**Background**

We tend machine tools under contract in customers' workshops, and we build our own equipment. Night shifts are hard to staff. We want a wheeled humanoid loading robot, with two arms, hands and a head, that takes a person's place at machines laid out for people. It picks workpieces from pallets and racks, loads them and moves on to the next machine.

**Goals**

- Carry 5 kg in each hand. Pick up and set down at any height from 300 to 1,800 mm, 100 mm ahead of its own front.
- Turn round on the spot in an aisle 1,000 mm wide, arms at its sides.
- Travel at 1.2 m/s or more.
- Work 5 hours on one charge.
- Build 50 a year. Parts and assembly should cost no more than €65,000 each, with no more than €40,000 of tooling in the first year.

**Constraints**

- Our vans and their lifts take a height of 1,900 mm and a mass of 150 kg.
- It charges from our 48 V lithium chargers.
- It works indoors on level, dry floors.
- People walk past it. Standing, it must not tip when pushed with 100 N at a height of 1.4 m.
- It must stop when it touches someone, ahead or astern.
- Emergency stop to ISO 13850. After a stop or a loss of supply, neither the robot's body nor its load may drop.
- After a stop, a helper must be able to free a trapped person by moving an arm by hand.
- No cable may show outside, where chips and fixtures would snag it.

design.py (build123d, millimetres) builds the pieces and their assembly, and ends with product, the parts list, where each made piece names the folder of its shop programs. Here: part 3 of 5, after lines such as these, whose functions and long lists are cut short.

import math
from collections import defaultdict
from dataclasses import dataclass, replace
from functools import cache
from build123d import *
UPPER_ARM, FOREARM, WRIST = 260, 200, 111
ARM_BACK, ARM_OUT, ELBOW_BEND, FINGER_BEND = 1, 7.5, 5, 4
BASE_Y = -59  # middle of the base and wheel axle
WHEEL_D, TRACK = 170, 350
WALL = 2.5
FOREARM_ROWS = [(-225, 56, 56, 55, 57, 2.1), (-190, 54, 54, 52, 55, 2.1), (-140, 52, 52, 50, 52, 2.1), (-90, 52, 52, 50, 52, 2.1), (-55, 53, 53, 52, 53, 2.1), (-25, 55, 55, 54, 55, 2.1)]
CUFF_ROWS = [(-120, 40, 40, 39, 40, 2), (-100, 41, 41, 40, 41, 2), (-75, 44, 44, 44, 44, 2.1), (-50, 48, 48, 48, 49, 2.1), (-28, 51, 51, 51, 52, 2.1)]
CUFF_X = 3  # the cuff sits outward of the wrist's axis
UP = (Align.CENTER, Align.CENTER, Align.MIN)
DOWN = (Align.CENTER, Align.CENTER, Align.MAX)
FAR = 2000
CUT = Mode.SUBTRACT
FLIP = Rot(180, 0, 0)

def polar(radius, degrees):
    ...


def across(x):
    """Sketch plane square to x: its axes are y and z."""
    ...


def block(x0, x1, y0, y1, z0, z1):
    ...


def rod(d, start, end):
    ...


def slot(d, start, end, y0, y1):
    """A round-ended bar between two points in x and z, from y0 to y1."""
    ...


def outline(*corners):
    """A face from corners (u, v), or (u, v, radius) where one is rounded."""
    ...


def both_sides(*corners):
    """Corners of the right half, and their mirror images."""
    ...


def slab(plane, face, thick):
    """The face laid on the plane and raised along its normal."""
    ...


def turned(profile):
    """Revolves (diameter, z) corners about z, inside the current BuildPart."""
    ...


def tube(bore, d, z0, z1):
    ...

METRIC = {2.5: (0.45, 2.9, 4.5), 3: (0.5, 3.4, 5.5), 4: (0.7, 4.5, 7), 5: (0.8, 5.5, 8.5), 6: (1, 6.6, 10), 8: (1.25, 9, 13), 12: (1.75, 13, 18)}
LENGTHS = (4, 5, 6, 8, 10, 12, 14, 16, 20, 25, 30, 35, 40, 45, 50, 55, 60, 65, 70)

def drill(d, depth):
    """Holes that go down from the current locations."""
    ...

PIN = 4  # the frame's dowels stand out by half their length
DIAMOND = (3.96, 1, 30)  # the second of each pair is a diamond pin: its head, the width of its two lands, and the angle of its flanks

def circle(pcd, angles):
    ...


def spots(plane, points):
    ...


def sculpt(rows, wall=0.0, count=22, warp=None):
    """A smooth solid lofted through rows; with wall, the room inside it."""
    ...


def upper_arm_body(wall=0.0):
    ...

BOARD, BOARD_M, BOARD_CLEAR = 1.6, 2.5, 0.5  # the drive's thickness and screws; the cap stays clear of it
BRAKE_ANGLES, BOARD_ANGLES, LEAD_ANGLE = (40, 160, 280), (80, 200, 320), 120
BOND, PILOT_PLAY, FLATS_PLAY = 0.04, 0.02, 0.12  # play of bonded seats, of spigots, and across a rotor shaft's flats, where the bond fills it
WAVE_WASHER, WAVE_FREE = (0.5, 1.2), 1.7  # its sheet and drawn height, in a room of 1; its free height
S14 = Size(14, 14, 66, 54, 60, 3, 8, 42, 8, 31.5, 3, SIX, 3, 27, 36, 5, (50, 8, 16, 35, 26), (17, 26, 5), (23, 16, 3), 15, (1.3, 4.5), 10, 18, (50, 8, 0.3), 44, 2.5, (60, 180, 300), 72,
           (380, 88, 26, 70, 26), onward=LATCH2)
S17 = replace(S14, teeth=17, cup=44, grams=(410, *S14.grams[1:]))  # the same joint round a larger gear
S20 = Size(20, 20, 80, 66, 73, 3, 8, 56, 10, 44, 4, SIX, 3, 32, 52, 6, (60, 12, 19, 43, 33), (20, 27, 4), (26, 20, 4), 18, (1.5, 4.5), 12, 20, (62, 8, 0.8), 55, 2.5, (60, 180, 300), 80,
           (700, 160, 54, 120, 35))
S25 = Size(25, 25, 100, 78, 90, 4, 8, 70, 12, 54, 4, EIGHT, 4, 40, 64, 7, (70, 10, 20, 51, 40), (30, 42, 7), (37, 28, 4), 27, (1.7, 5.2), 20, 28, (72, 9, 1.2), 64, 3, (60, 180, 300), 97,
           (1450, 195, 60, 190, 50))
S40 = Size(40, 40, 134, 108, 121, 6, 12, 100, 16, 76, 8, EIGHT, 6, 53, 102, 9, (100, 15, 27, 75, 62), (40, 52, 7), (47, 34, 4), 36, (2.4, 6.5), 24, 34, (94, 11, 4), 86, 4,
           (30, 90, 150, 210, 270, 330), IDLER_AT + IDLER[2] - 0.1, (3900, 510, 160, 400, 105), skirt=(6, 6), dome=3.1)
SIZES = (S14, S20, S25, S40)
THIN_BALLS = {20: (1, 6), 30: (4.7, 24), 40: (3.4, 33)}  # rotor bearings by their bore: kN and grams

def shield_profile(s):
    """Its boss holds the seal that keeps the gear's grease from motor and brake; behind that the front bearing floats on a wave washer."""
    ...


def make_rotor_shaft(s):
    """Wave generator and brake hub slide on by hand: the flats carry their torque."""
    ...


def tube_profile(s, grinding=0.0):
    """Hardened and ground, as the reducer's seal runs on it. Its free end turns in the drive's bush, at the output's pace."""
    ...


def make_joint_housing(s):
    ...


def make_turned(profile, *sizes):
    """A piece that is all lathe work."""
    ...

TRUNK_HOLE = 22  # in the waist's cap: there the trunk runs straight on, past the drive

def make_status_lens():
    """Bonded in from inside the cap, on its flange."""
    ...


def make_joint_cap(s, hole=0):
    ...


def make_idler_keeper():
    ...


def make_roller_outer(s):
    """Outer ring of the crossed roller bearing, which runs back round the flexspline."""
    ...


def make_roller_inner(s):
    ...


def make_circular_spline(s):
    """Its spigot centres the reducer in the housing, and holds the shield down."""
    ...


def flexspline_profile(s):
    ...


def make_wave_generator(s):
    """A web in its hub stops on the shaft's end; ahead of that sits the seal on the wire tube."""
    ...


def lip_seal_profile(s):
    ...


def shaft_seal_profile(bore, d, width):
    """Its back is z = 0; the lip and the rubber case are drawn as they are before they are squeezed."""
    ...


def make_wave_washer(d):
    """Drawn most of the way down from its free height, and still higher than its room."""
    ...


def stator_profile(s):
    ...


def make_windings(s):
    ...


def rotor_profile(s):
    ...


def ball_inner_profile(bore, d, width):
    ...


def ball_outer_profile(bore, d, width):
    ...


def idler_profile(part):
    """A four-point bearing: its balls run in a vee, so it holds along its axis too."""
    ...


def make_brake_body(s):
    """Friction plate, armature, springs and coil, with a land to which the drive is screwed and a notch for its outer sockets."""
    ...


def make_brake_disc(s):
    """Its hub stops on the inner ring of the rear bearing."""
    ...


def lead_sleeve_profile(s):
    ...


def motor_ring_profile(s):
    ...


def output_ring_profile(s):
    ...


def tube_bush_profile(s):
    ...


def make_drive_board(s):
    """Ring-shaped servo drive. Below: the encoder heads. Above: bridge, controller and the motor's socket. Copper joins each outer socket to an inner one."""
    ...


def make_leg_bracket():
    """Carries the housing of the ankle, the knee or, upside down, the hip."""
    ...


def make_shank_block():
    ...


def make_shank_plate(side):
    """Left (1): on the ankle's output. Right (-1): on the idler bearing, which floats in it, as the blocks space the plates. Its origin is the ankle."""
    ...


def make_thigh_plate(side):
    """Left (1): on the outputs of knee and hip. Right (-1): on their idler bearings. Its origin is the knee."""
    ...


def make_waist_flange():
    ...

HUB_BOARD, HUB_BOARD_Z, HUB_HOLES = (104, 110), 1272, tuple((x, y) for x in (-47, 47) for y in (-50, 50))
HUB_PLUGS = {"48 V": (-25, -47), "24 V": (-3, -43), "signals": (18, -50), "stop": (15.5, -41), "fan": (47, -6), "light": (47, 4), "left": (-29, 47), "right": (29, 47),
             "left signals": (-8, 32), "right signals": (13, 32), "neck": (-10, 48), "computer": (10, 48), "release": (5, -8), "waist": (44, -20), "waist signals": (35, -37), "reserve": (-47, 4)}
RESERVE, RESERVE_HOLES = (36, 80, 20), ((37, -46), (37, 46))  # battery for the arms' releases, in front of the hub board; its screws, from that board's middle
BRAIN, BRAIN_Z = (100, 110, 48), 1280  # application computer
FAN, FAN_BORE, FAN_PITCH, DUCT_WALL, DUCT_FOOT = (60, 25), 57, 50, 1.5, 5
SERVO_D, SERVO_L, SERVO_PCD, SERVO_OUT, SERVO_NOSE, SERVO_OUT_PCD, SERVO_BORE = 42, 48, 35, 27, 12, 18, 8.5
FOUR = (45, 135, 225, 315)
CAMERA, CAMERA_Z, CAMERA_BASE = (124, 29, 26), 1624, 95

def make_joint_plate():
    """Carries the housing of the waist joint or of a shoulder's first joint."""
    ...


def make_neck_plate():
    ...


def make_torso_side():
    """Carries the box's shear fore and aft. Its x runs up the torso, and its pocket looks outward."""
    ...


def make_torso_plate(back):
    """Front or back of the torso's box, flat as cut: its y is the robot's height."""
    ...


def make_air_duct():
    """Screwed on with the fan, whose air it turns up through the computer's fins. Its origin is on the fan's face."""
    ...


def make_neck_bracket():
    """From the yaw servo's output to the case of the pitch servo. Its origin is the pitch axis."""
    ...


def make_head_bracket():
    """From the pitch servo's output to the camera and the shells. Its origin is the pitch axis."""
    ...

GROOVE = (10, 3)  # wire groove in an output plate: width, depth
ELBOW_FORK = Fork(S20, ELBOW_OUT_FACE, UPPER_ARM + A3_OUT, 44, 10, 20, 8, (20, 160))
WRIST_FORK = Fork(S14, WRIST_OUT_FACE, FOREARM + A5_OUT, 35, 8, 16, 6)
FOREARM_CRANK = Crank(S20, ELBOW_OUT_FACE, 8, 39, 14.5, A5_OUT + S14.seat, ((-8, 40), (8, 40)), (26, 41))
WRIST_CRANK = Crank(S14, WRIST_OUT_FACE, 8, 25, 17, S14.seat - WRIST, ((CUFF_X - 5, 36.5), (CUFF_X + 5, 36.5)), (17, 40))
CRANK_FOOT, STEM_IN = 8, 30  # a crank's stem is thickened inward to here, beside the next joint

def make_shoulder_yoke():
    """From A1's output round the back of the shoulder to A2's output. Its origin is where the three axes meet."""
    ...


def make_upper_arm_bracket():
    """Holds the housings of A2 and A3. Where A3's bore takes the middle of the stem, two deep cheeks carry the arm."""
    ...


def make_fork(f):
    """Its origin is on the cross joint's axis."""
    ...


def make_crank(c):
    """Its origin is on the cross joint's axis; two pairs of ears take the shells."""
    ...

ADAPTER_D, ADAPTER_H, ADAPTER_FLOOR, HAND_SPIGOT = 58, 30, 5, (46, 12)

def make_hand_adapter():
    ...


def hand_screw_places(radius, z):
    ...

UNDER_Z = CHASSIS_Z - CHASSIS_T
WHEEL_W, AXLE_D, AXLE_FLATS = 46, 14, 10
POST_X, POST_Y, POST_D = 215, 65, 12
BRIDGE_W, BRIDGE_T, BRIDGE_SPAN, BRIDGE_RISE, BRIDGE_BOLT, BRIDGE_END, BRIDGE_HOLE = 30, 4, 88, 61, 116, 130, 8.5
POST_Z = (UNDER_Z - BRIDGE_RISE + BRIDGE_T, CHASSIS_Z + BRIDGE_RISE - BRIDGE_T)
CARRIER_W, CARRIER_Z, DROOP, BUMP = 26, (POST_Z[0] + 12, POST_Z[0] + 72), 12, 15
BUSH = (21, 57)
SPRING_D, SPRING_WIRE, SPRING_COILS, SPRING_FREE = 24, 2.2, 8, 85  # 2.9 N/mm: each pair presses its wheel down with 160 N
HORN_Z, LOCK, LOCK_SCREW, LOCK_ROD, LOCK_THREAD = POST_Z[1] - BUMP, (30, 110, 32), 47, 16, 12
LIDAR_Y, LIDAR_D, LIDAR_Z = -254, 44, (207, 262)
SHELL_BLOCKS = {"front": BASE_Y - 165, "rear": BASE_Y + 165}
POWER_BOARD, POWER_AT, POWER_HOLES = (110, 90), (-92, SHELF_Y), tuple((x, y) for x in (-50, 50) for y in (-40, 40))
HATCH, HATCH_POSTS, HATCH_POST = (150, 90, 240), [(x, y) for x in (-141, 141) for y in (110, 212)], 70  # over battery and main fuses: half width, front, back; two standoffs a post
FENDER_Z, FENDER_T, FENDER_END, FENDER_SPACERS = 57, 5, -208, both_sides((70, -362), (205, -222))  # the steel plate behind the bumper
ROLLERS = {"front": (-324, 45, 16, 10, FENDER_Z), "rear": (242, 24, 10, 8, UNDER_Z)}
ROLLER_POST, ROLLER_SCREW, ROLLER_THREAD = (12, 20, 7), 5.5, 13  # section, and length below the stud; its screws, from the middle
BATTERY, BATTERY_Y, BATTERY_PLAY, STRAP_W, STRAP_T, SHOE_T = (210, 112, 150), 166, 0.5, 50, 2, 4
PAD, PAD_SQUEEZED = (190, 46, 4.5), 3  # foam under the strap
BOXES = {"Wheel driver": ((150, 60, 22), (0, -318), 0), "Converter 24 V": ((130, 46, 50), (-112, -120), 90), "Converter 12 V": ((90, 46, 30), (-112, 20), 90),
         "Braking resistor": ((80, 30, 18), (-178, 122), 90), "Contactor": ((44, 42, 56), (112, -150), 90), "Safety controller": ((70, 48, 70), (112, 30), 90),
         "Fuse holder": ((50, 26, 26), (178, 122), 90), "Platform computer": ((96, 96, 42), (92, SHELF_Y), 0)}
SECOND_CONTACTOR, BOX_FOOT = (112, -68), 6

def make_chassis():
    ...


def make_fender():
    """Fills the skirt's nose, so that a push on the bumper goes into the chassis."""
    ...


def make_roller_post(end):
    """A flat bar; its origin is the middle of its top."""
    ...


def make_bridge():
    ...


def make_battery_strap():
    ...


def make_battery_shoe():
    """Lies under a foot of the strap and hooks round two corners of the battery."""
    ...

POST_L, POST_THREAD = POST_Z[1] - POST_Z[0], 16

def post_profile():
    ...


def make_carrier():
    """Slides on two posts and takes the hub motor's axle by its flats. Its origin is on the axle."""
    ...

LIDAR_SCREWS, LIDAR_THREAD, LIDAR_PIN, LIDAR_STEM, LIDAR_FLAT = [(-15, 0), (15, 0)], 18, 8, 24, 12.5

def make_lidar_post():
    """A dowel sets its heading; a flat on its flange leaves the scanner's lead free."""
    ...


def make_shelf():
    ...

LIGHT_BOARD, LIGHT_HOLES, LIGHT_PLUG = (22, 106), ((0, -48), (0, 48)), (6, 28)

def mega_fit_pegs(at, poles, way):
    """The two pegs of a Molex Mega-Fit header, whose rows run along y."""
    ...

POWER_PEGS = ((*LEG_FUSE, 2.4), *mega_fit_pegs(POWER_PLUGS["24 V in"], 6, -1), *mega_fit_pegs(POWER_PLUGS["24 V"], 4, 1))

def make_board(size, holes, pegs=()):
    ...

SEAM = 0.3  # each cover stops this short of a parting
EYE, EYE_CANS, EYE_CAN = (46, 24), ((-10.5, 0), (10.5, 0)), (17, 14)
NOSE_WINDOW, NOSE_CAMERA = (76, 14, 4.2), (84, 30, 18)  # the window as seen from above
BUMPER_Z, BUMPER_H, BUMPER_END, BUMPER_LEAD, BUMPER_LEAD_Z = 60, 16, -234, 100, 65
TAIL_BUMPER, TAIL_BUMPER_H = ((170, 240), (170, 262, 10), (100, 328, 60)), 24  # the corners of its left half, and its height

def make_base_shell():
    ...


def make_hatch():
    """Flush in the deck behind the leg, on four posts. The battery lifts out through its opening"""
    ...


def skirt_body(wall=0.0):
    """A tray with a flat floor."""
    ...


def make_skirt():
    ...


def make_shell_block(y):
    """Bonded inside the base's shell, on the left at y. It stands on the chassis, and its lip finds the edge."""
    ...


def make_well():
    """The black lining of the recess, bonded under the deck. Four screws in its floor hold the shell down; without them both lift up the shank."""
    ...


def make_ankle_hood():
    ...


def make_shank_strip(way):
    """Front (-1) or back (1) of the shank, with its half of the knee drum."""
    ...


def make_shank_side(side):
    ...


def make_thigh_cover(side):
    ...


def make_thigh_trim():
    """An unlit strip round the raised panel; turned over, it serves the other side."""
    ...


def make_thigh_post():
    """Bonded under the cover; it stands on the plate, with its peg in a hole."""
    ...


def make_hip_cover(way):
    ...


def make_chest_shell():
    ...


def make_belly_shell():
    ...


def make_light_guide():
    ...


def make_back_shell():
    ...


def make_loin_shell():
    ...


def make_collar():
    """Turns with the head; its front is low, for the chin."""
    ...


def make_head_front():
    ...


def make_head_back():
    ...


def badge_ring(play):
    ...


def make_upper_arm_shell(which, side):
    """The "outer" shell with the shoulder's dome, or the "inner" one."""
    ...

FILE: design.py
@cache
def make_shoulder_ring():
    with BuildPart() as part:
        add((badge_ring(0) & upper_arm_body(-0.5)).cut(upper_arm_body(0.9)))
    return part.part


ELBOW_COVER, ELBOW_RING, ELBOW_DIMPLE, ELBOW_SPIGOT = (64, 3), 42, 14, 5


@cache
def make_lead_lid(reach):
    """Closes a link's wire groove and the bore where it starts, stuck on with transfer tape. The groove runs toward +x."""
    with BuildPart() as lid:
        with BuildSketch():
            Circle(12)
            with Locations((reach / 2, 0)):
                Rectangle(reach, 15)
        extrude(amount=2)
    return lid.part


@cache
def make_elbow_cover():
    """Hides the elbow's output screws and wires, stuck on with transfer tape. Its spigot centres it in the crank's bore, and is open toward +x, where the wires leave."""
    (d, thick), spigot = ELBOW_COVER, S20.pilot - 0.3
    with BuildPart() as cover:
        turned([(0, 0), (spigot - 3, 0), (spigot - 3, -ELBOW_SPIGOT), (spigot - 1, -ELBOW_SPIGOT), (spigot, 1 - ELBOW_SPIGOT), (spigot, 0), (d, 0), (d, thick), (ELBOW_RING + 2, thick),
                (ELBOW_RING, thick - 0.8), (ELBOW_RING - 2, thick), (ELBOW_DIMPLE, thick), (ELBOW_DIMPLE - 4, thick - 1.2), (0, thick - 1.2)])
        fillet(cover.edges().filter_by(GeomType.CIRCLE).group_by(Axis.Z)[-1].sort_by(SortBy.RADIUS)[-1], 2)
        add(block(0, d, -GROOVE[0] / 2, GROOVE[0] / 2, -ELBOW_SPIGOT, 0), mode=CUT)
    return cover.part


# The forearm's lower edge is alike on both sides, and high enough for the wrist to bend fully at every twist
SLEEVES = {"forearm": (FOREARM_ROWS, FOREARM_CRANK, 0, (-65, -41, -50), (15 - FOREARM, 2 - FOREARM, 9 - FOREARM)),
           "cuff": (CUFF_ROWS, WRIST_CRANK, CUFF_X, (-62, -42, -50), (-108, -106, -108))}  # rows, link, offset, top and bottom edge at front, side and back
SHELF_THICK = 2.5


@cache
def make_sleeve(which, way):
    """Front (-1) or back (1) half of the forearm's shell or of the cuff; a ledge lies on the link's ears."""
    rows, crank, shift, top, foot = SLEEVES[which]
    z, reach = crank.drop + CRANK_FOOT, 59
    with BuildPart() as half:
        add(sculpt(rows, 0, 8).cut(sculpt(rows, WALL, 8), block(-FAR, FAR, way * SEAM, -way * FAR, -FAR, FAR)))
        add(block(-16, 16, way * 32, way * 70, z, z + SHELF_THICK) & sculpt(rows, 1.2, 8))
        with spots(Plane.XY.offset(z + SHELF_THICK), [(x - shift, way * y) for x, y in crank.ears]):
            drill(2.9, SHELF_THICK)
        with BuildSketch(across(0)):
            with BuildLine():
                edges = [Spline((-reach, front), (0, middle), (reach, back), tangents=((1, 0), (1, 0))) for front, middle, back in (top, foot)]
                Line(edges[0] @ 0, edges[1] @ 0)
                Line(edges[0] @ 1, edges[1] @ 1)
            make_face()
        extrude(amount=100, both=True, mode=Mode.INTERSECT)
    return half.part


# ---------------------------------------------------------------- bought parts, outside only
@cache
def make_screw(standard, m, length):
    """Its origin is the middle of the face that bears; the shank points down."""
    with BuildPart() as screw:
        if standard == "ISO4762":
            d, h = METRIC[m][2], m
            head = [(m, 0), (d, 0), (d, 0.9 * h), (0.9 * d, h)]
        elif standard == "ISO7380":
            d, h = 1.9 * m, 0.55 * m
            head = [(m, 0), (d, 0), (d, 0.2 * h), (0.75 * d, 0.7 * h), (0.45 * d, h)]
        elif standard == "ISO10642":
            d, h = 2.24 * m, 0
            head = [(m, -0.62 * m), (d, 0)]
        else:
            d, h = 5.5, 2.4
            head = [(m, 0), (d, 0), (d, 1.4), (3.6, h)]
        tip = [(0.6, -length), (m, 2.3 - length)] if standard == "TAPPING" else [(0.8 * m, -length), (m, 0.1 * m - length)]
        turned([(0, -length), *tip, *head, (0, h)])
        with BuildSketch(Plane.XY.offset(h)):
            RegularPolygon(0.38 * m if standard != "ISO7380" else 0.33 * m, 6, major_radius=False)
        extrude(amount=-0.4 * m, mode=CUT)
    return screw.part


@cache
def make_nut(m, flats, height, collar=0.0):
    """With a collar, it has a nylon ring."""
    with BuildPart() as nut:
        with BuildSketch():
            RegularPolygon(flats / 2, 6, major_radius=False)
        extrude(amount=height)
        if collar:
            with Locations((0, 0, height)):
                Cone(0.47 * flats, 0.4 * flats, collar, align=UP)
        Cylinder(m / 2, height + collar, align=UP, mode=CUT)
    return nut.part


@cache
def make_standoff(m, length):
    """A hexagon with a tapped top, on a stud 6 long."""
    with BuildPart() as post:
        with BuildSketch():
            RegularPolygon((2 * m - 1) / 2, 6, major_radius=False)
        extrude(amount=length)
        Cylinder(m / 2, 6, align=DOWN)
        with Locations((0, 0, length)):
            drill(m, min(7, length - 2))
    return post.part


def dowel_profile(d):
    length = 2 * d + 2
    return [(0, 0), (d - 0.6, 0), (d, 0.3), (d, length - 0.3), (d - 0.6, length), (0, length)]


@cache
def make_diamond_pin():
    """Its lands look along y, so it takes up an error in the holes' distance along x."""
    (head, land, flank), half = DIAMOND, PIN + 1
    slope = math.tan(math.radians(flank))
    tip = math.sqrt(head**2 - land**2) / 2 + land / 2 / slope
    with BuildPart() as part:
        turned([(0, 0), (PIN - 0.6, 0), (PIN, 0.3), (PIN, half), (head, half), (head, 2 * half - 1), (head - 1.2, 2 * half), (0, 2 * half)])
        with BuildSketch(Plane.XY.offset(half)):
            Circle(PIN)
            Polygon((tip * slope, 0), (0, tip), (-tip * slope, 0), (0, -tip), mode=CUT)
        extrude(amount=half, mode=CUT)
    return part.part

@cache
def make_box(name):
    """A cased unit on two feet, with cooling ribs."""
    length, width, height = BOXES[name][0]
    with BuildPart() as unit:
        Box(length, width, height, align=UP)
        fillet(unit.edges().filter_by(Axis.Z), 3)
        Box(length + 4 * BOX_FOOT, 16, 3, align=UP)
        with Locations((0, 0, height)), GridLocations(0, 7, 1, int(width / 7) - 1):
            Box(length - 16, 3.5, 4, align=DOWN, mode=CUT)
        with Locations((0, 0, 3)), GridLocations(length + 2 * BOX_FOOT, 0, 2, 1):
            drill(4.5, 3)
    return unit.part


@cache
def make_battery():
    with BuildPart() as pack:
        Box(*BATTERY, align=UP)
        fillet(pack.edges().filter_by(Axis.Z) + pack.edges().group_by(Axis.Z)[-1], 4)
    return pack.part


@cache
def make_pad():
    with BuildPart() as pad:
        Box(*PAD, align=DOWN)
    return pad.part


@cache
def make_brain():
    with BuildPart() as unit:
        Box(*BRAIN, align=UP)
        fillet(unit.edges().filter_by(Axis.Z), 6)
        with Locations((0, 0, BRAIN[2])), GridLocations(8, 0, 11, 1):
            Box(4.5, BRAIN[1], 16, align=DOWN, mode=CUT)
        with Locations(Rot(180, 0, 0)), GridLocations(80, 80, 2, 2):
            drill(4, 8)
    return unit.part


@cache
def make_reserve():
    """A small cased battery on two feet."""
    with BuildPart() as pack:
        Box(*RESERVE, align=UP)
        fillet(pack.edges().filter_by(Axis.Z), 3)
        Box(10, 2 * RESERVE_HOLES[1][1] + 12, 3, align=UP)
        with Locations((0, 0, 3)), GridLocations(0, 2 * RESERVE_HOLES[1][1], 1, 2):
            drill(3.4, 3)
    return pack.part


@cache
def make_fan():
    side, thick = FAN
    with BuildPart() as fan:
        with BuildSketch():
            RectangleRounded(side, side, 5)
            Circle(FAN_BORE / 2, mode=CUT)
            Circle(15)
            with PolarLocations(21.5, 7):
                Rectangle(16, 7, rotation=20)
            with GridLocations(FAN_PITCH, FAN_PITCH, 2, 2):
                Circle(1.75, mode=CUT)
        extrude(amount=thick)
    return fan.part


PANEL_DEEP = 47


def panel_part_profile(kind):
    """Parts for a 22 mm panel hole: collar on z = 0, thread and contacts below."""
    front = {"stop": [(29.5, 11), (18, 11), (18, 20), (40, 20), (40, 31), (34, 36), (20, 38.5), (0, 39)], "switch": [(29.5, 6), (20, 8), (18, 20), (0, 20)],
             "reset": [(29.5, 9), (27, 11), (23, 11), (23, 9.5), (0, 9.5)], "guarded": [(29.5, 15), (25, 15), (25, 8), (0, 8)],
             "key": [(29.5, 7), (25, 9), (25, 18), (8, 18), (8, 16), (0, 16)],
             "charge": [(29.5, 4), (24, 4), (24, 12), (18, 12), (18, 2), (0, 2)]}[kind]
    return [(0, -PANEL_DEEP), (20, -PANEL_DEEP), (20, -13), (22, -13), (22, 0), (29.5, 0), *front]


@cache
def make_eye():
    """Ultrasonic sensor with two transducers, in an oval bezel."""
    with BuildPart() as eye:
        with BuildSketch():
            SlotOverall(*EYE)
        extrude(amount=1.2)
        with Locations(*EYE_CANS):
            Cylinder(EYE_CAN[0] / 2, EYE_CAN[1], align=DOWN)
        with spots(Plane.XY.offset(1.2), EYE_CANS):
            drill(EYE_CAN[0] - 3, 2.5)
    return eye.part


@cache
def make_nose_camera():
    with BuildPart() as camera:
        Box(*NOSE_CAMERA, align=DOWN)
        fillet(camera.edges().filter_by(Axis.Z), 4)
        with Locations((-25, 0), (0, 0), (22, 0)):
            drill(13, 1.5)
    return camera.part


@cache
def make_face_camera():
    """Its origin is the middle of its back."""
    length, height, depth = CAMERA
    with BuildPart() as camera:
        with BuildSketch():
            SlotOverall(length, height)
        extrude(amount=depth)
        for x, d in ((-CAMERA_BASE / 2, 13), (CAMERA_BASE / 2, 13), (24, 13), (-1, 5), (-9, 3)):
            with Locations((x, 0, depth)):
                drill(d, 1.5)
        with Locations(Rot(180, 0, 0)), GridLocations(CAMERA_BASE, 0, 2, 1):
            drill(4, 6)
    return camera.part


@cache
def make_lidar():
    height = LIDAR_Z[1] - LIDAR_Z[0]
    with BuildPart() as lidar:
        turned([(0, 0), (LIDAR_D, 0), (LIDAR_D, 24), (LIDAR_D - 2, height - 1), (LIDAR_D - 4, height), (0, height)])
        with Locations(Rot(180, 0, 0)), Locations(*LIDAR_SCREWS):
            drill(3, 7)
    return lidar.part


@cache
def make_bumper():
    z, h = BUMPER_Z, BUMPER_H / 2
    rows = [(z + rise, *(a + out for a in (250, 250, 335, 335)), 4) for rise, out in ((-h, -4), (-0.75 * h, 4), (0, 8), (0.75 * h, 5), (h, -2))]
    with BuildPart() as edge:
        ends = slab(across(-300), outline((-500, z - h - 1), (BUMPER_END, z - h - 1, h), (BUMPER_END, z + h + 1, h), (-500, z + h + 1)), 600)
        add((sculpt(rows, 0, 10).moved(Pos(0, BASE_Y)) & ends).cut(skirt_body(0.1)))
    return edge.part


@cache
def make_tail_bumper():
    with BuildPart() as pad:
        add(slab(Plane.XY.offset(BUMPER_Z - TAIL_BUMPER_H / 2), outline(*both_sides(*TAIL_BUMPER)), TAIL_BUMPER_H))
        fillet(pad.edges().filter_by(Plane.XY), TAIL_BUMPER_H / 4)
        add(skirt_body(0.1), mode=CUT)
    return pad.part


CASTOR_D, CASTOR_TRAIL, CASTOR_STEM = 65, 20, 30
CASTOR_TURNS = (-30, 23, 23, -30)


def castor_stem_profile():
    return [(0, 52), (10, 52), (10, UNDER_Z - 7), (36, UNDER_Z - 7), (36, UNDER_Z), (12, UNDER_Z), (12, UNDER_Z + CASTOR_STEM), (0, UNDER_Z + CASTOR_STEM)]


@cache
def make_castor_fork():
    axle = (CASTOR_TRAIL, CASTOR_D / 2)
    with BuildPart() as fork:
        turned([(0, 44), (22, 44), (22, 70), (34, 74), (34, UNDER_Z - 7.05), (0, UNDER_Z - 7.05)])
        add(slab(across(-10), outline((-6, 46), (4, 16, 10), (38, 16, 14), (38, 48, 14), (6, 70)), 20))
        add([rod(10.1, (0, 0, 51), (0, 0, FAR)), rod(8.1, (-20, *axle), (20, *axle))], mode=CUT)
    return fork.part


def castor_wheels_profile():
    half = [(8, 10.1), (20, 10.1), (20, 13), (CASTOR_D - 4, 13), (CASTOR_D, 15.5), (CASTOR_D, 22.5), (CASTOR_D - 4, 25), (CASTOR_D - 14, 25), (CASTOR_D - 16, 24), (0, 25)]
    return [*((d, -z) for d, z in half[::-1]), *half]


def roller_stud_profile(width):
    """Its shoulder is z = 0."""
    return [(0, -ROLLER_POST[0]), (6, -ROLLER_POST[0]), (6, 0), (11, 0), (11, 0.9), (8, 0.9), (8, width - 1), (12, width - 1), (12, width + 1), (0, width + 1)]


def roller_profile(d, width):
    return [(8.1, 1), (d - 3, 1), (d, 2.5), (d, width - 0.5), (d - 3, width + 1), (13, width + 1), (13, width - 1.1), (8.1, width - 1.1)]


@cache
def make_rod_lock():
    with BuildPart() as lock:
        Box(*LOCK, align=UP)
        fillet(lock.edges().filter_by(Axis.Z), 4)
        Cylinder(LOCK_ROD / 2 + 0.1, LOCK[2], align=UP, mode=CUT)
        with Locations(FLIP), GridLocations(0, 2 * LOCK_SCREW, 1, 2):
            drill(5, 10)
    return lock.part


LOCK_ROD_L = BUMP + BRIDGE_T + LOCK[2] + DROOP


def lock_rod_profile():
    return [(0, -LOCK_THREAD), (8, -LOCK_THREAD), (8, 0), (LOCK_ROD, 0), (LOCK_ROD, LOCK_ROD_L - 1), (LOCK_ROD - 2, LOCK_ROD_L), (0, LOCK_ROD_L)]


AXLE_SEAT = POST_X - CARRIER_W / 2 - TRACK / 2  # from the wheel's middle to the carrier
AXLE_END = AXLE_SEAT + CARRIER_W + 3


@cache
def make_hub_stator():
    with BuildPart() as stator:
        turned([(0, -18), (20, -18), (20, -13), (122, -13), (122, 13), (20, 13), (20, AXLE_SEAT), (AXLE_D, AXLE_SEAT), (AXLE_D, AXLE_END), (0, AXLE_END)])
        add([block(side * AXLE_FLATS / 2, side * 20, -20, 20, AXLE_SEAT, AXLE_END) for side in (1, -1)], mode=CUT)
    return stator.part


@cache
def make_hub_rotor():
    w = WHEEL_W / 2
    with BuildPart() as hub:
        turned([(0, -w), (128, -w), (140, 2 - w), (140, w - 2), (128, w), (20.1, w), (20.1, 13.1), (124, 13.1), (124, -13.1), (20.1, -13.1), (20.1, -19), (0, -19)])
        with Locations(Pos(0, 0, -w) * Rot(180, 0, 0)), PolarLocations(58, 6):
            drill(7, 2)
    return hub.part


def tyre_profile():
    w = WHEEL_W / 2 - 2
    half = [(140, w), (156, w + 1), (165, w - 2), (WHEEL_D - 1, w - 7), (WHEEL_D, w - 13)]
    return [*half, *((d, -z) for d, z in half[::-1])]


@cache
def make_servo_case():
    """Its front is z = 0."""
    with BuildPart() as case:
        turned([(SERVO_BORE, -SERVO_L), (SERVO_D - 4, -SERVO_L), (SERVO_D, 2 - SERVO_L), (SERVO_D, 0), (SERVO_OUT + 0.1, 0), (SERVO_OUT + 0.1, -8), (SERVO_BORE, -8)])
        with circle(SERVO_PCD, FOUR):
            drill(2.5, 7)
    return case.part


@cache
def make_servo_output():
    with BuildPart() as output:
        turned(tube(SERVO_BORE, SERVO_OUT, -7.95, SERVO_NOSE))
        with Locations((0, 0, SERVO_NOSE)), circle(SERVO_OUT_PCD, FOUR):
            drill(3, 7)
    return output.part


def cable_bush_profile():
    return [(7, 0.8), (11, 0.8), (11, 0), (SERVO_BORE - BOND, 0), (SERVO_BORE - BOND, -5), (SERVO_BORE - 0.6, -5.8), (7, -5.8)]


def trunk_bush_profile():
    """It reaches down to the wire tube's end, and so keeps dust from the drive."""
    bore, d, length = S25.bore, TRUNK_HOLE - BOND, S25.length - S25.chamber - 0.5
    return [(bore, 0.8), (d + 3, 0.8), (d + 3, 0), (d, 0), (d, 0.8 - length), (d - 0.8, -length), (bore, -length)]


@dataclass(frozen=True)
class Digit:
    """A finger or thumb: it hangs from its knuckle and bends toward +x; a crossed link bends the tip."""

    length: float
    thick: float
    wide: float
    crank: float  # angle of the link's pins
    tip: float
    curl: float

    pin = property(lambda f: polar(4.6, f.crank))


FINGER, THUMB = Digit(42, 7.5, 9.4, 37, 52, 15), Digit(64, 12, 12, 0, 33, 23)
KNUCKLES = [(3, -31.5, -141), (3, -10.5, -146), (3, 10.5, -143), (3, 31.5, -139)]  # of the left hand, forefinger first
THUMB_ROOT, THUMB_REACH, THUMB_DROP, THUMB_LEAN = (-17, -30, -60), 26, 12, 4
PALM_ROWS = [(-131, 8, 14, 43, 43, 5), (-110, 10, 16, 43, 43, 4.5), (-88, 18, 18, 42, 43, 3.5), (-68, 24, 21, 42, 43, 3), (-52, 23, 22, 36, 36, 2.5), (-38, 22, 23, 25, 25, 2),
             (-18, 24, 24, 24, 24, 2)]
HAND_COLLAR, PIVOT, TONGUE = 52, 2.4, 4
PAD_SEAM = 5  # the edge of the palm's pad, from the thumb's recess
GRIP = (-30, -130)  # the middle of what the left hand holds: x and z


def knuckle(f, at, toward):
    """A tongue with the pivot and the link's pin."""
    x, z = f.pin
    return [at * part for part in (slot(12, (0, 0), toward, -TONGUE, TONGUE), rod(PIVOT, (0, -f.wide, 0), (0, f.wide, 0)), rod(2, (x, -6.1, z), (x, 6.1, z)))]


@cache
def make_palm(side):
    x, y, z = THUMB_ROOT
    recess = lambda more: slab(across(-4), outline((-60, z + 3 + more), (y + 19 + more, z + 3 + more, 8 + more), (y + 19 + more, z - 34 - more, 22 + more), (-60, z - 34 - more)), -40)
    with BuildPart() as palm:
        add(sculpt(PALM_ROWS, 0, 14))
        turned([(0, -20), (HAND_COLLAR, -20), (HAND_COLLAR, 0), (HAND_SPIGOT[0], 0), (HAND_SPIGOT[0], -13), (0, -13)])
        add(recess(0), mode=CUT)
        add(recess(PAD_SEAM + 0.8).cut(recess(PAD_SEAM), sculpt(PALM_ROWS, 0.7, 14), block(-FAR, FAR, -FAR, FAR, z, FAR)), mode=CUT)
        add([rod(12, (24.5, (a[1] + b[1]) / 2, -84), (18.6, (a[1] + b[1]) / 2, -134)) for a, b in zip(KNUCKLES, KNUCKLES[1:])], mode=CUT)  # hollows between the tendons
        add(rod(5, (x, y, z - 16), (x, y, z + 8)).fuse(rod(14, (x, y, z + 0.1), (x, y, z + 8)), block(x, 0, y - 4, y + 7, z + 0.1, z + 8)))
        for kx, ky, kz in KNUCKLES:
            with BuildSketch(Plane.XY.offset(kz + FINGER.thick + 1)):
                with Locations((kx + 1, ky)):
                    RectangleRounded(19, 19.6, 6)
            extrude(amount=-122 - kz - FINGER.thick - 1)
            add(knuckle(FINGER, Pos(kx, ky, kz) * Rot(0, 0, 180) * Rot(0, -FINGER_BEND, 0), (0, 12)))
        with Locations(*hand_screw_places(HAND_COLLAR / 2, 0)):
            drill(3.4, 4)
            Cylinder(3, 1.6, mode=CUT)
        if side < 0:
            mirror(about=Plane.YZ, mode=Mode.REPLACE)
    return palm.part


@cache
def make_phalanx(f):
    with BuildPart() as part:
        add(slot(2 * f.thick, (0, 0), (0, -f.length), -f.wide, f.wide))
        fillet(part.edges().filter_by(Axis.Y, reverse=True), 0.3 * f.wide if f is FINGER else 5.5)
        add([block(-6.4, 6.4, -6.3, 6.3, 20, -f.length - 20), block(-6.4, 20, -6.3, 6.3, 20, -14), block(-20, 20, -6.3, 6.3, 5 - f.length, -f.length - 20)], mode=CUT)
        if f is FINGER:
            add([block(-20, 0, -6.3, 6.3, -1, 20), block(0, 20, -6.3, 6.3, 13 - f.length, -f.length)], mode=CUT)
        add([rod(PIVOT + 0.1, (0, -20, z), (0, 20, z)) for z in (0, -f.length)], mode=CUT)
    return part.part


@cache
def make_fingertip(f):
    start, a, b = -f.thick - 0.6, f.thick, f.wide
    rows = [(-f.tip - (8 if f is THUMB else 0) + rise, *(share * v for v in (a, a, b, b)), 2.6) for rise, share in ((0, 0.22), (2, 0.48), (7, 0.64), (20, 0.78))] + [(start, a, a, b, b, 3)]
    bow = lambda p: p + Vector(f.curl * (min(p.Z - start, 0) / (rows[0][0] - start)) ** (2.2 if f is FINGER else 1.1), 0, 0)
    x, z = f.pin
    with BuildPart() as tip:
        add(sculpt(rows, 0, 10, bow))
        add([slot(12, (0, 0), (0, start), -TONGUE, TONGUE), rod(PIVOT, (0, -f.wide, 0), (0, f.wide, 0)), rod(2, (-x, -6.1, z), (-x, 6.1, z))])
    return tip.part


@cache
def make_finger_link(f):
    x, z = f.pin
    with BuildPart() as link:
        add([slot(2.4, (x, z), (-x, z - f.length), TONGUE + 0.1, 6), *(rod(3.8, (u, TONGUE + 0.1, v), (u, 6, v)) for u, v in ((x, z), (-x, z - f.length)))])
        add([rod(2.1, (u, 0, v), (u, 9, v)) for u, v in ((x, z), (-x, z - f.length))], mode=CUT)
    return link.part


THUMB_KNUCKLE = Pos(-THUMB_REACH, 0, -THUMB_DROP) * Rot(0, THUMB_LEAN, 0)


@cache
def make_thumb_root():
    with BuildPart() as root:
        turned([(0, -26), (14, -26), (20, -22), (20, 0), (5.1, 0), (5.1, -17), (0, -17)])
        add(block(-13, -6, -8, 8, -22, -2))
        add(knuckle(THUMB, THUMB_KNUCKLE, (15, 0)))
    return root.part


# ---------------------------------------------------------------- the pieces
GREY, BLACK, ORANGE, ANODISED = "#58595b paint", "#0c0c0d paint", "#e8380d paint", "black anodised"
AL6061, AL7075, STEEL = "aluminium 6061-T6", "aluminium 7075-T6", "mild steel S235"
PIECES, SHAPES = {}, {}


def made(name, material, finish, make, *sizes):
    PIECES[name] = {"folder": name.lower().replace(" ", "_"), "material": material, "finish": finish}
    SHAPES[name] = lambda: make(*sizes)


def bought(name, sold_as, material, finish, grams, make, *sizes, threads=()):
    PIECES[name] = {"bought": sold_as, "material": material, "finish": finish, "grams": round(grams, 1), **({"threads": list(threads)} if threads else {})}
    SHAPES[name] = lambda: make(*sizes)


def standard(name, sold_as, make, *sizes, finish="blackened steel"):
    PIECES[name] = {"bought": sold_as, "finish": finish}
    SHAPES[name] = lambda: make(*sizes)
    return name


def female(m, points, z0, z1):
    return [{"male": False, "d": m, "pitch": METRIC[m][0], "from": [*p, z0], "to": [*p, z1]} for p in points]


def male(d, pitch, z0, z1):
    return [{"male": True, "d": d, "pitch": pitch, "from": [0, 0, z0], "to": [0, 0, z1]}]


SIDES = {1: "left", -1: "right"}
# Size and ratio: what the reducer bears on average and at its repeated peak, and the peak to which the drive is set, in N m.
GEARINGS = {(S14, 100): (14, 36, 30), (S17, 100): (27, 37, 30), (S20, 100): (64, 107, 70), (S20, 160): (64, 120, 120), (S25, 160): (140, 229, 150), (S40, 160): (586, 841, 600)}
MOTOR_TORQUE, EFFICIENCY = {14: 0.25, 20: 0.55, 25: 0.75, 40: 2.4}, 0.75  # the reducers' at the slow pace of a full load; 0.65 at top speed
DRIVE_AMPS, BRAKE_WATTS = {14: 8, 20: 12, 25: 16, 40: 30}, {14: 5, 20: 7, 25: 9, 40: 16}
COIL_HOLD, COIL_DRIVE = "stays open at 12 V", "24 V for 0.2 s, then 12 V by PWM"  # the brakes and rod locks, and the outputs that feed them
ARM_PLUGS = "48 V on XT30 (15 A), and 24 V, enable and CAN on 4 poles of 3 A"
PASSES = {14: f"takes {ARM_PLUGS}, and passes them on, the 48 V by a 5 A fuse and 2 poles of 6.5 A", 20: f"passes on {ARM_PLUGS}", 25: f"passes on {ARM_PLUGS}",
          40: "passes on 48 V on XT60 (30 A, peak 60), three 24 V rails on MR30 (15 A), and CAN, two stop loops and 100 Mbit Ethernet on 10 poles of 1 A"}

# Motors and bearings have catalogue sizes. The reducers have the gear sizes of stock cup sets, but their flanges and bores, and the brakes,
# encoder rings and drives, are drawn to suit these joints, as a supplier makes them to order
for s in SIZES:
    n, (reducer, stator, rotor, brake, drive) = s.name, s.grams
    made(f"Joint housing {n}", AL7075, ANODISED, make_joint_housing, s)
    made(f"Bearing shield {n}", AL6061, "aluminium", make_turned, shield_profile, s)
    made(f"Rotor shaft {n}", "alloy steel 42CrMo4", "blackened steel", make_rotor_shaft, s)
    made(f"Wire tube {n}", "alloy steel 42CrMo4", "blackened steel", make_turned, tube_profile, s)
    made(f"Joint cap {n}", AL6061, ANODISED, make_joint_cap, s)
    motor = f"frameless torque motor {s.motor[0]} x {s.motor[1]}, bore {s.motor[4]}, {MOTOR_TORQUE[n]} N m, 48 V, with thermistor"
    bought(f"Stator {n}", motor, "electrical steel", "grey steel", 0.7 * stator, make_turned, stator_profile, s)
    bought(f"Windings {n}", motor, "copper", "copper", 0.3 * stator, make_windings, s)
    bought(f"Magnet rotor {n}", motor, "steel with magnets", "nickel", rotor, make_turned, rotor_profile, s)
    unit = f"spring-applied brake {s.brake[2]} N m, 24 V, {BRAKE_WATTS[n]} W, {COIL_HOLD}, hub {s.nose} with flats, {s.brake[0]} x {s.brake[1] + 1}"
    bought(f"Brake body {n}", unit, "steel", "zinc steel", 0.88 * brake, make_brake_body, s,
           threads=female(BOARD_M, [polar(s.cap_pcd / 2, a) for a in BOARD_ANGLES], -s.board, 6 - s.board))
    bought(f"Brake disc {n}", unit, "steel hub with linings", "black linings", 0.12 * brake, make_brake_disc, s)
    bought(f"Motor encoder ring {n}", f"magnet ring for an absolute encoder, 17 bit, bore {s.nose}", "steel", "black magnetic rim", s.nose / 2, make_turned, motor_ring_profile, s)
    bought(f"Output encoder ring {n}", f"magnet ring for an absolute encoder, 19 bit, bore {s.journal}", "steel", "black magnetic rim", s.nose / 6, make_turned, output_ring_profile, s)
    unit = (f"ring servo drive 48 V, {DRIVE_AMPS[n]} A peak, CAN, with two encoder heads and a centre bush; a 24 V enable input feeds its gates and its brake output ({COIL_DRIVE}), "
            f"and with enable but no 48 V it shorts the motor's phases; it {PASSES[n]}")
    bought(f"Servo drive {n}", unit, "FR4", "green plastic", drive, make_drive_board, s)
    bought(f"Tube bush {s.tube}", unit, "acetal", "#d8c98a plastic", s.tube / 60, make_turned, tube_bush_profile, s)
    bought(f"Lead sleeve {n}", f"PTFE sleeve {s.phase[1] - 0.1:g} x {s.phase[1] - 0.9:g}, cut to {s.board - 1 - s.web:g}", "PTFE", "white plastic", 0.2, make_turned, lead_sleeve_profile, s)
    bought(f"Shaft seal {s.ball[0]}", f"shaft seal {s.ball[0]} x {s.seals[0]} x {s.seals[2]}", "rubber NBR", "black rubber", s.seals[0] / 16, make_turned, shaft_seal_profile, s.ball[0], s.seals[0],
           s.seals[2])
    bought(f"Wave washer {s.ball[1]}", f"wave spring washer for a bearing of {s.ball[1]}, {WAVE_WASHER[0]} thick, free height {WAVE_FREE}, about {2 * s.ball[1]} N at a height of 1",
           "spring steel", "blackened steel", s.ball[1] / 70, make_wave_washer, s.ball[1])
    PIECES[f"Wave washer {s.ball[1]}"]["flexible"] = True
    standard(f"Dowel {s.dowel}", f"ISO2338 {s.dowel}x{2 * s.dowel + 2}", make_turned, dowel_profile, s.dowel, finish="bright steel")
    for part, profile, share in (("inner", ball_inner_profile, 0.3), ("outer", ball_outer_profile, 0.7)):
        name = f"Rotor bearing {s.ball[0]} {part}"
        if s is S14:
            standard(name, "BEARING 6803", make_turned, profile, *s.ball, finish="bright steel")
        else:
            load, grams = THIN_BALLS[s.ball[0]]
            bought(name, "thin section bearing {} x {} x {}, radial, {} kN".format(*s.ball, load), "bearing steel", "bright steel", grams * share, make_turned, profile, *s.ball)
for (s, ratio), (average, peak, _) in GEARINGS.items():
    n, grams = f"{s.teeth} i{ratio}", s.grams[0]
    unit = f"strain wave reducer, {'short' if s is S17 else 'high-torque'} cup unit {s.teeth} with crossed roller bearing and seals, {ratio} to 1, {average} N m on average, peak {peak}"
    bought(f"Crossed roller outer ring {n}", unit, "bearing steel", "blackened steel", 0.54 * grams, make_roller_outer, s)
    bought(f"Crossed roller inner ring {n}", unit, "bearing steel", "blackened steel", 0.22 * grams, make_roller_inner, s,
           threads=female(s.out_m, [polar(s.out_pcd / 2, a) for a in s.out_angles], 0, 0.5 - s.race))
    bought(f"Circular spline {n}", unit, "ductile iron", "blackened steel", 0.1 * grams, make_circular_spline, s)
    bought(f"Flexspline {n}", unit, "alloy steel", "bright steel", 0.06 * grams, make_turned, flexspline_profile, s)
    bought(f"Wave generator {n}", unit, "alloy steel", "grey steel", 0.08 * grams, make_wave_generator, s)
    bought(f"Output seal {n}", unit, "rubber NBR", "black rubber", s.out / 50, make_turned, lip_seal_profile, s)
    bought(f"Tube seal {n}", unit, "rubber NBR", "black rubber", s.tube / 16, make_turned, shaft_seal_profile, s.tube, *s.seals[1:])
bought("Diamond pin", f"diamond locating pin, shank {PIN} m6 x {PIN + 1}, head {DIAMOND[0]} x {PIN + 1}, hardened and ground", "tool steel", "bright steel", 0.8, make_diamond_pin)
made("Waist cap", AL6061, ANODISED, make_joint_cap, S25, TRUNK_HOLE)
bought("Trunk bush", f"flanged cable bush for a hole of {TRUNK_HOLE}, bore {S25.bore}", "PA6", "black plastic", 0.8, make_turned, trunk_bush_profile)
bought("Status lens", "light window 12 x 4, flanged", "PC", "clear", 0.1, make_status_lens)
for part, grams in (("inner", 50), ("outer", 90)):
    bought(f"Waist bearing {part}", "crossed roller bearing 100 x 116 x 8, 8.4 kN, static 15.5 kN", "bearing steel", "bright steel", 1.15 * grams, make_turned, idler_profile, part)
    bought(f"Idler bearing {part}", "thin section bearing 100 x 116 x 8, four-point, 9.4 kN", "bearing steel", "bright steel", grams, make_turned, idler_profile, part)

made("Chassis", STEEL, BLACK, make_chassis)
made("Fender", STEEL, BLACK, make_fender)
made("Bridge", STEEL, BLACK, make_bridge)
made("Carrier", AL6061, ANODISED, make_carrier)
made("Spring", "spring steel", "blackened steel", make_turned, tube, SPRING_D - 2 * SPRING_WIRE, SPRING_D, 0, POST_Z[1] - CARRIER_Z[1])
made("Battery strap", STEEL, BLACK, make_battery_strap)
made("Battery shoe", "aluminium 5052-H32", "aluminium", make_battery_shoe)
made("Shelf", "aluminium 5052-H32", "aluminium", make_shelf)
made("Lidar post", AL6061, ANODISED, make_lidar_post)
made("Power board", "FR4", "green plastic", make_board, POWER_BOARD, POWER_HOLES, POWER_PEGS)
made("Hub board", "FR4", "green plastic", make_board, HUB_BOARD, HUB_HOLES, mega_fit_pegs(HUB_PLUGS["24 V"], 4, 1))
made("Light board", "FR4", "green plastic", make_board, LIGHT_BOARD, LIGHT_HOLES)
made("Base shell", "ABS", GREY, make_base_shell)
made("Hatch", "PA12", GREY, make_hatch)
made("Skirt", "ABS", "#161617 plastic", make_skirt)
made("Well", "PA12", BLACK, make_well)
for end, y in SHELL_BLOCKS.items():
    made(f"Shell block {end}", "PA12", "grey plastic", make_shell_block, y)
made("Leg bracket", AL7075, ANODISED, make_leg_bracket)
made("Idler keeper", STEEL, "blackened steel", make_idler_keeper)
made("Shank block", AL6061, ANODISED, make_shank_block)
made("Ankle hood", "PA12", GREY, make_ankle_hood)
made("Thigh trim", "acrylic", "#e8380d plastic", make_thigh_trim)
made("Waist flange", AL7075, ANODISED, make_waist_flange)
made("Joint plate", AL6061, ANODISED, make_joint_plate)
made("Torso side", AL6061, ANODISED, make_torso_side)
made("Neck plate", AL6061, ANODISED, make_neck_plate)
made("Air duct", "PA12", "grey plastic", make_air_duct)
made("Neck bracket", AL7075, ANODISED, make_neck_bracket)
made("Head bracket", AL7075, ANODISED, make_head_bracket)
made("Shoulder yoke", AL7075, ANODISED, make_shoulder_yoke)
made("Upper arm bracket", AL7075, ANODISED, make_upper_arm_bracket)
made("Elbow fork", AL7075, ANODISED, make_fork, ELBOW_FORK)
made("Forearm crank", AL7075, ANODISED, make_crank, FOREARM_CRANK)
made("Wrist fork", AL7075, ANODISED, make_fork, WRIST_FORK)
made("Wrist crank", AL7075, ANODISED, make_crank, WRIST_CRANK)
made("Hand adapter", AL6061, ANODISED, make_hand_adapter)
made("Chest shell", "PA12", GREY, make_chest_shell)
made("Belly shell", "PA12", BLACK, make_belly_shell)
made("Back shell", "PA12", GREY, make_back_shell)
made("Loin shell", "PA12", BLACK, make_loin_shell)
made("Light guide", "resin", "#e8380d plastic", make_light_guide)
made("Collar", "PA12", GREY, make_collar)
made("Head front", "PA12", GREY, make_head_front)
made("Head back", "PA12", GREY, make_head_back)
made("Elbow cover", "PA12", BLACK, make_elbow_cover)
made("Shoulder lid", "PA12", BLACK, make_lead_lid, 62.5)
made("Wrist lid", "PA12", BLACK, make_lead_lid, 46)
made("Shoulder ring", "resin", "#e8380d plastic", make_shoulder_ring)
for way, end in ((-1, "front"), (1, "back")):
    made(f"Shank {end}", "PA12", GREY, make_shank_strip, way)
    made(f"Hip cover {end}", "PA12", GREY, make_hip_cover, way)
    made(f"Torso plate {end}", AL6061, ANODISED, make_torso_plate, way > 0)
    made(f"Forearm shell {end}", "PA12", GREY, make_sleeve, "forearm", way)
    made(f"Cuff {end}", "PA12", GREY, make_sleeve, "cuff", way)
made("Thigh post", "PA12", "grey plastic", make_thigh_post)
for side, hand in SIDES.items():
    made(f"Shank plate {hand}", AL7075, ANODISED, make_shank_plate, side)
    made(f"Thigh plate {hand}", AL7075, ANODISED, make_thigh_plate, side)
    made(f"Shank side {hand}", "PA12", GREY, make_shank_side, side)
    made(f"Thigh cover {hand}", "ABS", GREY, make_thigh_cover, side)
    made(f"Upper arm shell {hand}", "PA12", GREY, make_upper_arm_shell, "outer", side)
    made(f"Inner arm shell {hand}", "PA12", ORANGE, make_upper_arm_shell, "inner", side)

HUB_MOTOR = f"hub motor 170 mm, 48 V, 250 W, 15 N m, peak 40, with encoder and a 24 V brake that {COIL_HOLD}"
CASTOR = "twin-wheel castor 65, M12 x 30, 100 kg"
SERVO = "hollow strain wave servo actuator 11, 100 to 1, 48 V, 3 N m, peak 8, CAN, with a spring-applied brake that holds 5 N m at the output"
HAND = "five-finger hand with six self-locking lead screw actuators, which keep their grip with the power off, 24 V, 1.4 A, CAN, 620 g"
bought("Hub motor stator", HUB_MOTOR, "steel and copper", "blackened steel", 1900, make_hub_stator, threads=male(AXLE_D, 2, AXLE_SEAT, AXLE_END))

bought("Hub motor rotor", HUB_MOTOR, "aluminium and magnets", BLACK, 1400, make_hub_rotor)
bought("Tyre", HUB_MOTOR, "polyurethane", "black rubber", 350, make_turned, tyre_profile)
bought("Post", f"linear shaft 12 h6 x {POST_L}, hardened and ground, both ends tapped M8", "hardened shaft steel", "bright steel", 100, make_turned, post_profile,
       threads=female(8, [(0, 0)], 0, POST_THREAD) + female(8, [(0, 0)], POST_L, POST_L - POST_THREAD))
bought("Linear bush", "linear ball bush 12 x 21 x 57, long, 657 N", "bearing steel", "bright steel", 80, make_turned, tube, POST_D, BUSH[0] - 0.015, 0, BUSH[1])
bought("Rod lock", f"spring-applied wedge rod lock for a rod of {LOCK_ROD}, holds 1500 N both ways, released by 24 V, 15 W, {COIL_HOLD}", "steel", "blackened steel", 640, make_rod_lock,
       threads=female(5, [(0, way * LOCK_SCREW) for way in (1, -1)], 0, 10))
bought("Lock rod", f"linear shaft {LOCK_ROD} h6 x {LOCK_ROD_L}, hardened and ground, one end threaded M8", "hardened shaft steel", "bright steel", 104, make_turned, lock_rod_profile,
       threads=male(8, 1.25, 0, -LOCK_THREAD))
bought("Spacer", f"round spacer 16 x 8.4 x {UNDER_Z - FENDER_Z - FENDER_T}", "steel", "zinc steel", 23, make_turned, tube, 8.4, 16, 0, UNDER_Z - FENDER_Z - FENDER_T)
for end, (_, d, width, _, _) in ROLLERS.items():
    made(f"Roller post {end}", STEEL, "blackened steel", make_roller_post, end)
    unit = f"stud roller {d} x {width}, M6, ball bearing, polyurethane tread"
    bought(f"Roller stud {end}", unit, "steel", "blackened steel", width / 2 + 3, make_turned, roller_stud_profile, width, threads=male(6, 1, 0, -ROLLER_POST[0]))
    bought(f"Roller {end}", unit, "polyurethane on steel", "black plastic", d * d * width / 450, make_turned, roller_profile, d, width)
bought("Castor stem", CASTOR, "steel", "zinc steel", 100, make_turned, castor_stem_profile, threads=male(12, 1.75, UNDER_Z, UNDER_Z + CASTOR_STEM))
bought("Castor fork", CASTOR, "steel", BLACK, 260, make_castor_fork)
bought("Castor wheels", CASTOR, "polyurethane on nylon", "black plastic", 120, make_turned, castor_wheels_profile)
bought("Battery", "lithium battery pack 48 V, 30 Ah, 60 A, with protection board, thermistor, switch input and charging port", "lithium cells in a steel case", "#23364f paint", 8500, make_battery)
bought("Battery pad", "foam pad 190 x 46 x 4.5, self-adhesive", "foam EPDM", "black foam", 5, make_pad)
bought("Reserve battery", "lithium backup battery 24 V, 0.4 Ah, 3 A, with charger and charge signal", "lithium cells in a plastic case", "black plastic", 140, make_reserve)
for name, sold_as, grams in (("Wheel driver", "dual servo driver for hub motors 48 V, 2 x 30 A peak, CAN, with a 24 V enable input that feeds its gates and its brake outputs "
                                              f"({COIL_DRIVE}), and safely limited speeds forward and back", 420),
                             ("Converter 24 V", "DC-DC converter 48 V to 24 V, 20 A", 520), ("Converter 12 V", "DC-DC converter 48 V to 12 V, 12 A", 260),
                             ("Braking resistor", "braking resistor 5 ohm, 200 W, with 56 V chopper", 150),
                             ("Contactor", "two-pole DC contactor 48 V, 100 A, coil 24 V, with precharge and mirror contact", 340),
                             ("Safety controller", "safety controller 24 V, two channels, inputs for two contact edges and a scanner's fields, manual reset, delayed outputs", 300),
                             ("Fuse holder", "two-way fuse holder with fuses of 50 A and 15 A, 58 V", 70),
                             ("Platform computer", "fanless computer 12 V, 25 W, with two CAN ports, inertial sensor, network switch and radio", 650)):
    bought(name, sold_as, "aluminium case", "#3a3d42 paint", grams, make_box, name)
bought("Application computer", "embedded computer 24 V, 60 W, with heat sink, Ethernet and three CAN ports", "aluminium case", "#3a3d42 paint", 750, make_brain,
       threads=female(4, [(x, y) for x in (-40, 40) for y in (-40, 40)], 0, 8))
bought("Fan", "axial fan 60 x 60 x 25, 24 V, 6 W, 60 m3/h, 150 Pa", "PBT", "black plastic", 80, make_fan)
for name, kind, sold_as, finish in (("Stop button", "stop", "emergency stop button 22 mm, 40 mm head, twist release, 2 NC", "red plastic"),
                                    ("Main switch", "switch", "selector switch 22 mm, 2 positions, maintained, 1 NO, 60 V DC, 1 A", "black plastic"),
                                    ("Reset button", "reset", "push button 22 mm, flush, 1 NO", "blue plastic"),
                                    ("Arm release", "guarded", "push button 22 mm with a guard ring, sprung, 1 changeover and 1 NC, 24 V DC, 6 A", "yellow plastic"),
                                    ("Release switch", "key", "key switch 22 mm, 3 positions, one of them sprung, 2 changeover and 1 NC, 24 V DC, 16 A", "nickel"),
                                    ("Charging socket", "charge", "charging socket 22 mm, 2 poles, 60 V, 20 A", "nickel")):
    bought(name, sold_as, "PA6", finish, 55, make_turned, panel_part_profile, kind, threads=male(22, 1.5, -13, -0.5))
bought("Panel nut", "panel nut M22 x 1.5", "PA6", "black plastic", 3, make_turned, tube, 22, 29, 0, 6, threads=[{"male": False, "d": 22, "pitch": 1.5, "from": [0, 0, 0], "to": [0, 0, 6]}])
bought("Ultrasonic sensor", "ultrasonic range sensor 12 V, 0.3 W", "ABS", "black plastic", 18, make_eye)
bought("Nose camera", "depth camera module 84 x 30 x 18, USB, 2 W", "aluminium", "black plastic", 45, make_nose_camera)
bought("Face camera", "depth camera 124 x 29 x 26, USB, 3 W", "aluminium", "#1c1c1e plastic", 120, make_face_camera, threads=female(4, both_sides((CAMERA_BASE / 2, 0)), 0, 6))
bought("Lidar", "lidar scanner 12 V, 3 W, 40 m, with field outputs", "PC", "black plastic", 110, make_lidar, threads=female(3, LIDAR_SCREWS, 0, 7))
bought("Bumper", "safety contact edge, 24 V, self-adhesive", "rubber EPDM", "black rubber", 90, make_bumper)
bought("Tail bumper", "foam safety bumper with contact strip, cut to shape, 24 V, trips in 3 mm, 25 mm of overtravel, self-adhesive", "foam polyurethane with a rubber skin", "black rubber", 95,
       make_tail_bumper)
bought("Neck servo case", SERVO, "aluminium", ANODISED, 220, make_servo_case, threads=female(2.5, [polar(SERVO_PCD / 2, a) for a in FOUR], 0, -7))
bought("Neck servo output", SERVO, "steel", "bright steel", 60, make_servo_output, threads=female(3, [polar(SERVO_OUT_PCD / 2, a) for a in FOUR], SERVO_NOSE, SERVO_NOSE - 7))
bought("Cable bush", "flanged cable bush for a hole of 8.5, bore 7", "PA6", "black plastic", 0.2, make_turned, cable_bush_profile)
for side, hand in SIDES.items():
    bought(f"Palm {hand}", HAND, "aluminium", "#0c0c0d plastic", 425, make_palm, side)
for name, f, grams in (("Finger", FINGER, 14), ("Thumb", THUMB, 38)):
    bought(f"{name} phalanx", HAND, "aluminium", "#0c0c0d plastic", grams, make_phalanx, f)
    bought(f"{name} tip", HAND, "aluminium with a silicone pad", "#0c0c0d plastic", 0.7 * grams, make_fingertip, f)
    bought(f"{name} link", HAND, "steel", "blackened steel", 2, make_finger_link, f)
bought("Thumb root", HAND, "aluminium", "#0c0c0d plastic", 25, make_thumb_root)
for m, length in ((3, 8), (4, 30), (4, 45), (4, HATCH_POST)):
    bought(f"Standoff M{m}x{length}", f"hexagon standoff M{m} x {length}, male and female", "steel", "zinc steel", 0.018 * m * m * length, make_standoff, m, length,
           threads=male(m, METRIC[m][0], 0, -6) + female(m, [(0, 0)], length, length - min(7, length - 2)))
for m, *sizes in ((3, 5.5, 2.4, 1.6), (4, 7, 3.2, 1.8), (8, 13, 6.8, 2.4), (12, 18, 10.8, 3.6)):
    standard(f"Nut M{m}", f"ISO10511 M{m}", make_nut, m, *sizes, finish="zinc steel")
standard("Nut M14", "ISO4032 M14", make_nut, 14, 21, 12.8, finish="zinc steel")

# ---------------------------------------------------------------- where everything goes, what moves as one, and in what order
PLACES, BODIES = defaultdict(list), defaultdict(list, base=[])
JOINS, JOINTS, COUPLES, LOOPS, DRIVES, STOPS, SPRINGS, TOOLS, WHEELS, ORDER = ([] for _ in range(10))
CASES = {}  # each large joint's size, place, and the bodies of its housing and its output
X, Y, Z = Vector(1, 0, 0), Vector(0, 1, 0), Vector(0, 0, 1)
WORLD = Location()


def point(at, p=(0, 0, 0)):
    return [round(v, 3) for v in (at * Pos(*p)).position]


def direction(at, way):
    return [round(v, 6) for v in (at * Pos(*way)).position - at.position]


def aim(origin, z, x):
    return Plane(origin, x_dir=x, z_dir=z).location


def place(piece, at, body):
    PLACES[piece].append(at)
    BODIES[body].append(f"{piece}-{len(PLACES[piece])}")
    return BODIES[body][-1]


def step(steps, copies, at=WORLD, way=Z, travel=60, then=None):
    """They come from way, in the frame at; with then, that first move is short and a second one follows."""
    if not steps:
        steps.append({"put": copies})
    elif then is None:
        steps.append({"put": copies, "from": direction(at, way), "travel": travel})
    else:
        steps.append({"put": copies, "path": [direction(at, way), direction(at, then)]})


def put(steps, piece, at, body, way=Z, travel=60, frame=None):
    copy = place(piece, at, body)
    step(steps, [copy], at if frame is None else frame, way, travel)
    return copy


def mount(steps, name, group, at=WORLD, way=Z, travel=150, then=None):
    steps.append({"group": name, "steps": group})
    steps.append({"put": ["@" + name], **({"from": direction(at, way), "travel": travel} if then is None else {"path": [direction(at, way), direction(at, then)]})})


def put_all(steps, piece, places, body, travel=30):
    """Copies that come in along their own z; those that lie alike share a step."""
    alike = defaultdict(list)
    for at in places:
        alike[tuple(round(v, 3) for v in direction(at, Z))].append((place(piece, at, body), at))
    for copies in alike.values():
        step(steps, [c for c, _ in copies], copies[0][1], Z, travel)
    return [c for copies in alike.values() for c, _ in copies]


def screw(steps, body, m, room, places, kind="ISO4762"):
    """The longest stock screws that the room takes. Cap screws are of class 12.9; all that go into metal have threadlocker, as have the axle nuts."""
    length = room if kind == "TAPPING" else max(v for v in LENGTHS if v <= room)
    title = {"ISO4762": "Cap screw M", "ISO7380": "Button screw M", "ISO10642": "Countersunk screw M", "TAPPING": "Tapping screw "}[kind]
    name = standard(f"{title}{m}x{length}", f"{kind} {'' if kind == 'TAPPING' else 'M'}{m}x{length}", make_screw, kind, m, length)
    return put_all(steps, name, places, body, length + 8)


def pin(steps, holder, places, body):
    """Presses pins into a piece, at places on its faces. Each pair lies along the places' x, and is a dowel and a diamond pin."""
    for piece, share in ((f"Dowel {PIN}", places[::2]), ("Diamond pin", places[1::2])):
        join("press", *((copy, holder) for copy in put_all(steps, piece, [at * Pos(0, 0, -PIN - 1) for at in share], body, 15)))


def on(at, points, z=0.0):
    return [at * Pos(*p, z) for p in points]


def round_on(at, pcd, angles, z):
    return on(at, [polar(pcd / 2, a) for a in angles], z)


def hinge(name, parent, child, at, axis, limits=None, **more):
    JOINTS.append({"name": name, "type": "hinge", "on": parent, "moves": child, "at": point(at), "axis": direction(at, axis), **({"range": list(limits)} if limits else {}), **more})


def join(kind, *pairs):
    JOINS.extend([a, b, kind] for a, b in pairs)
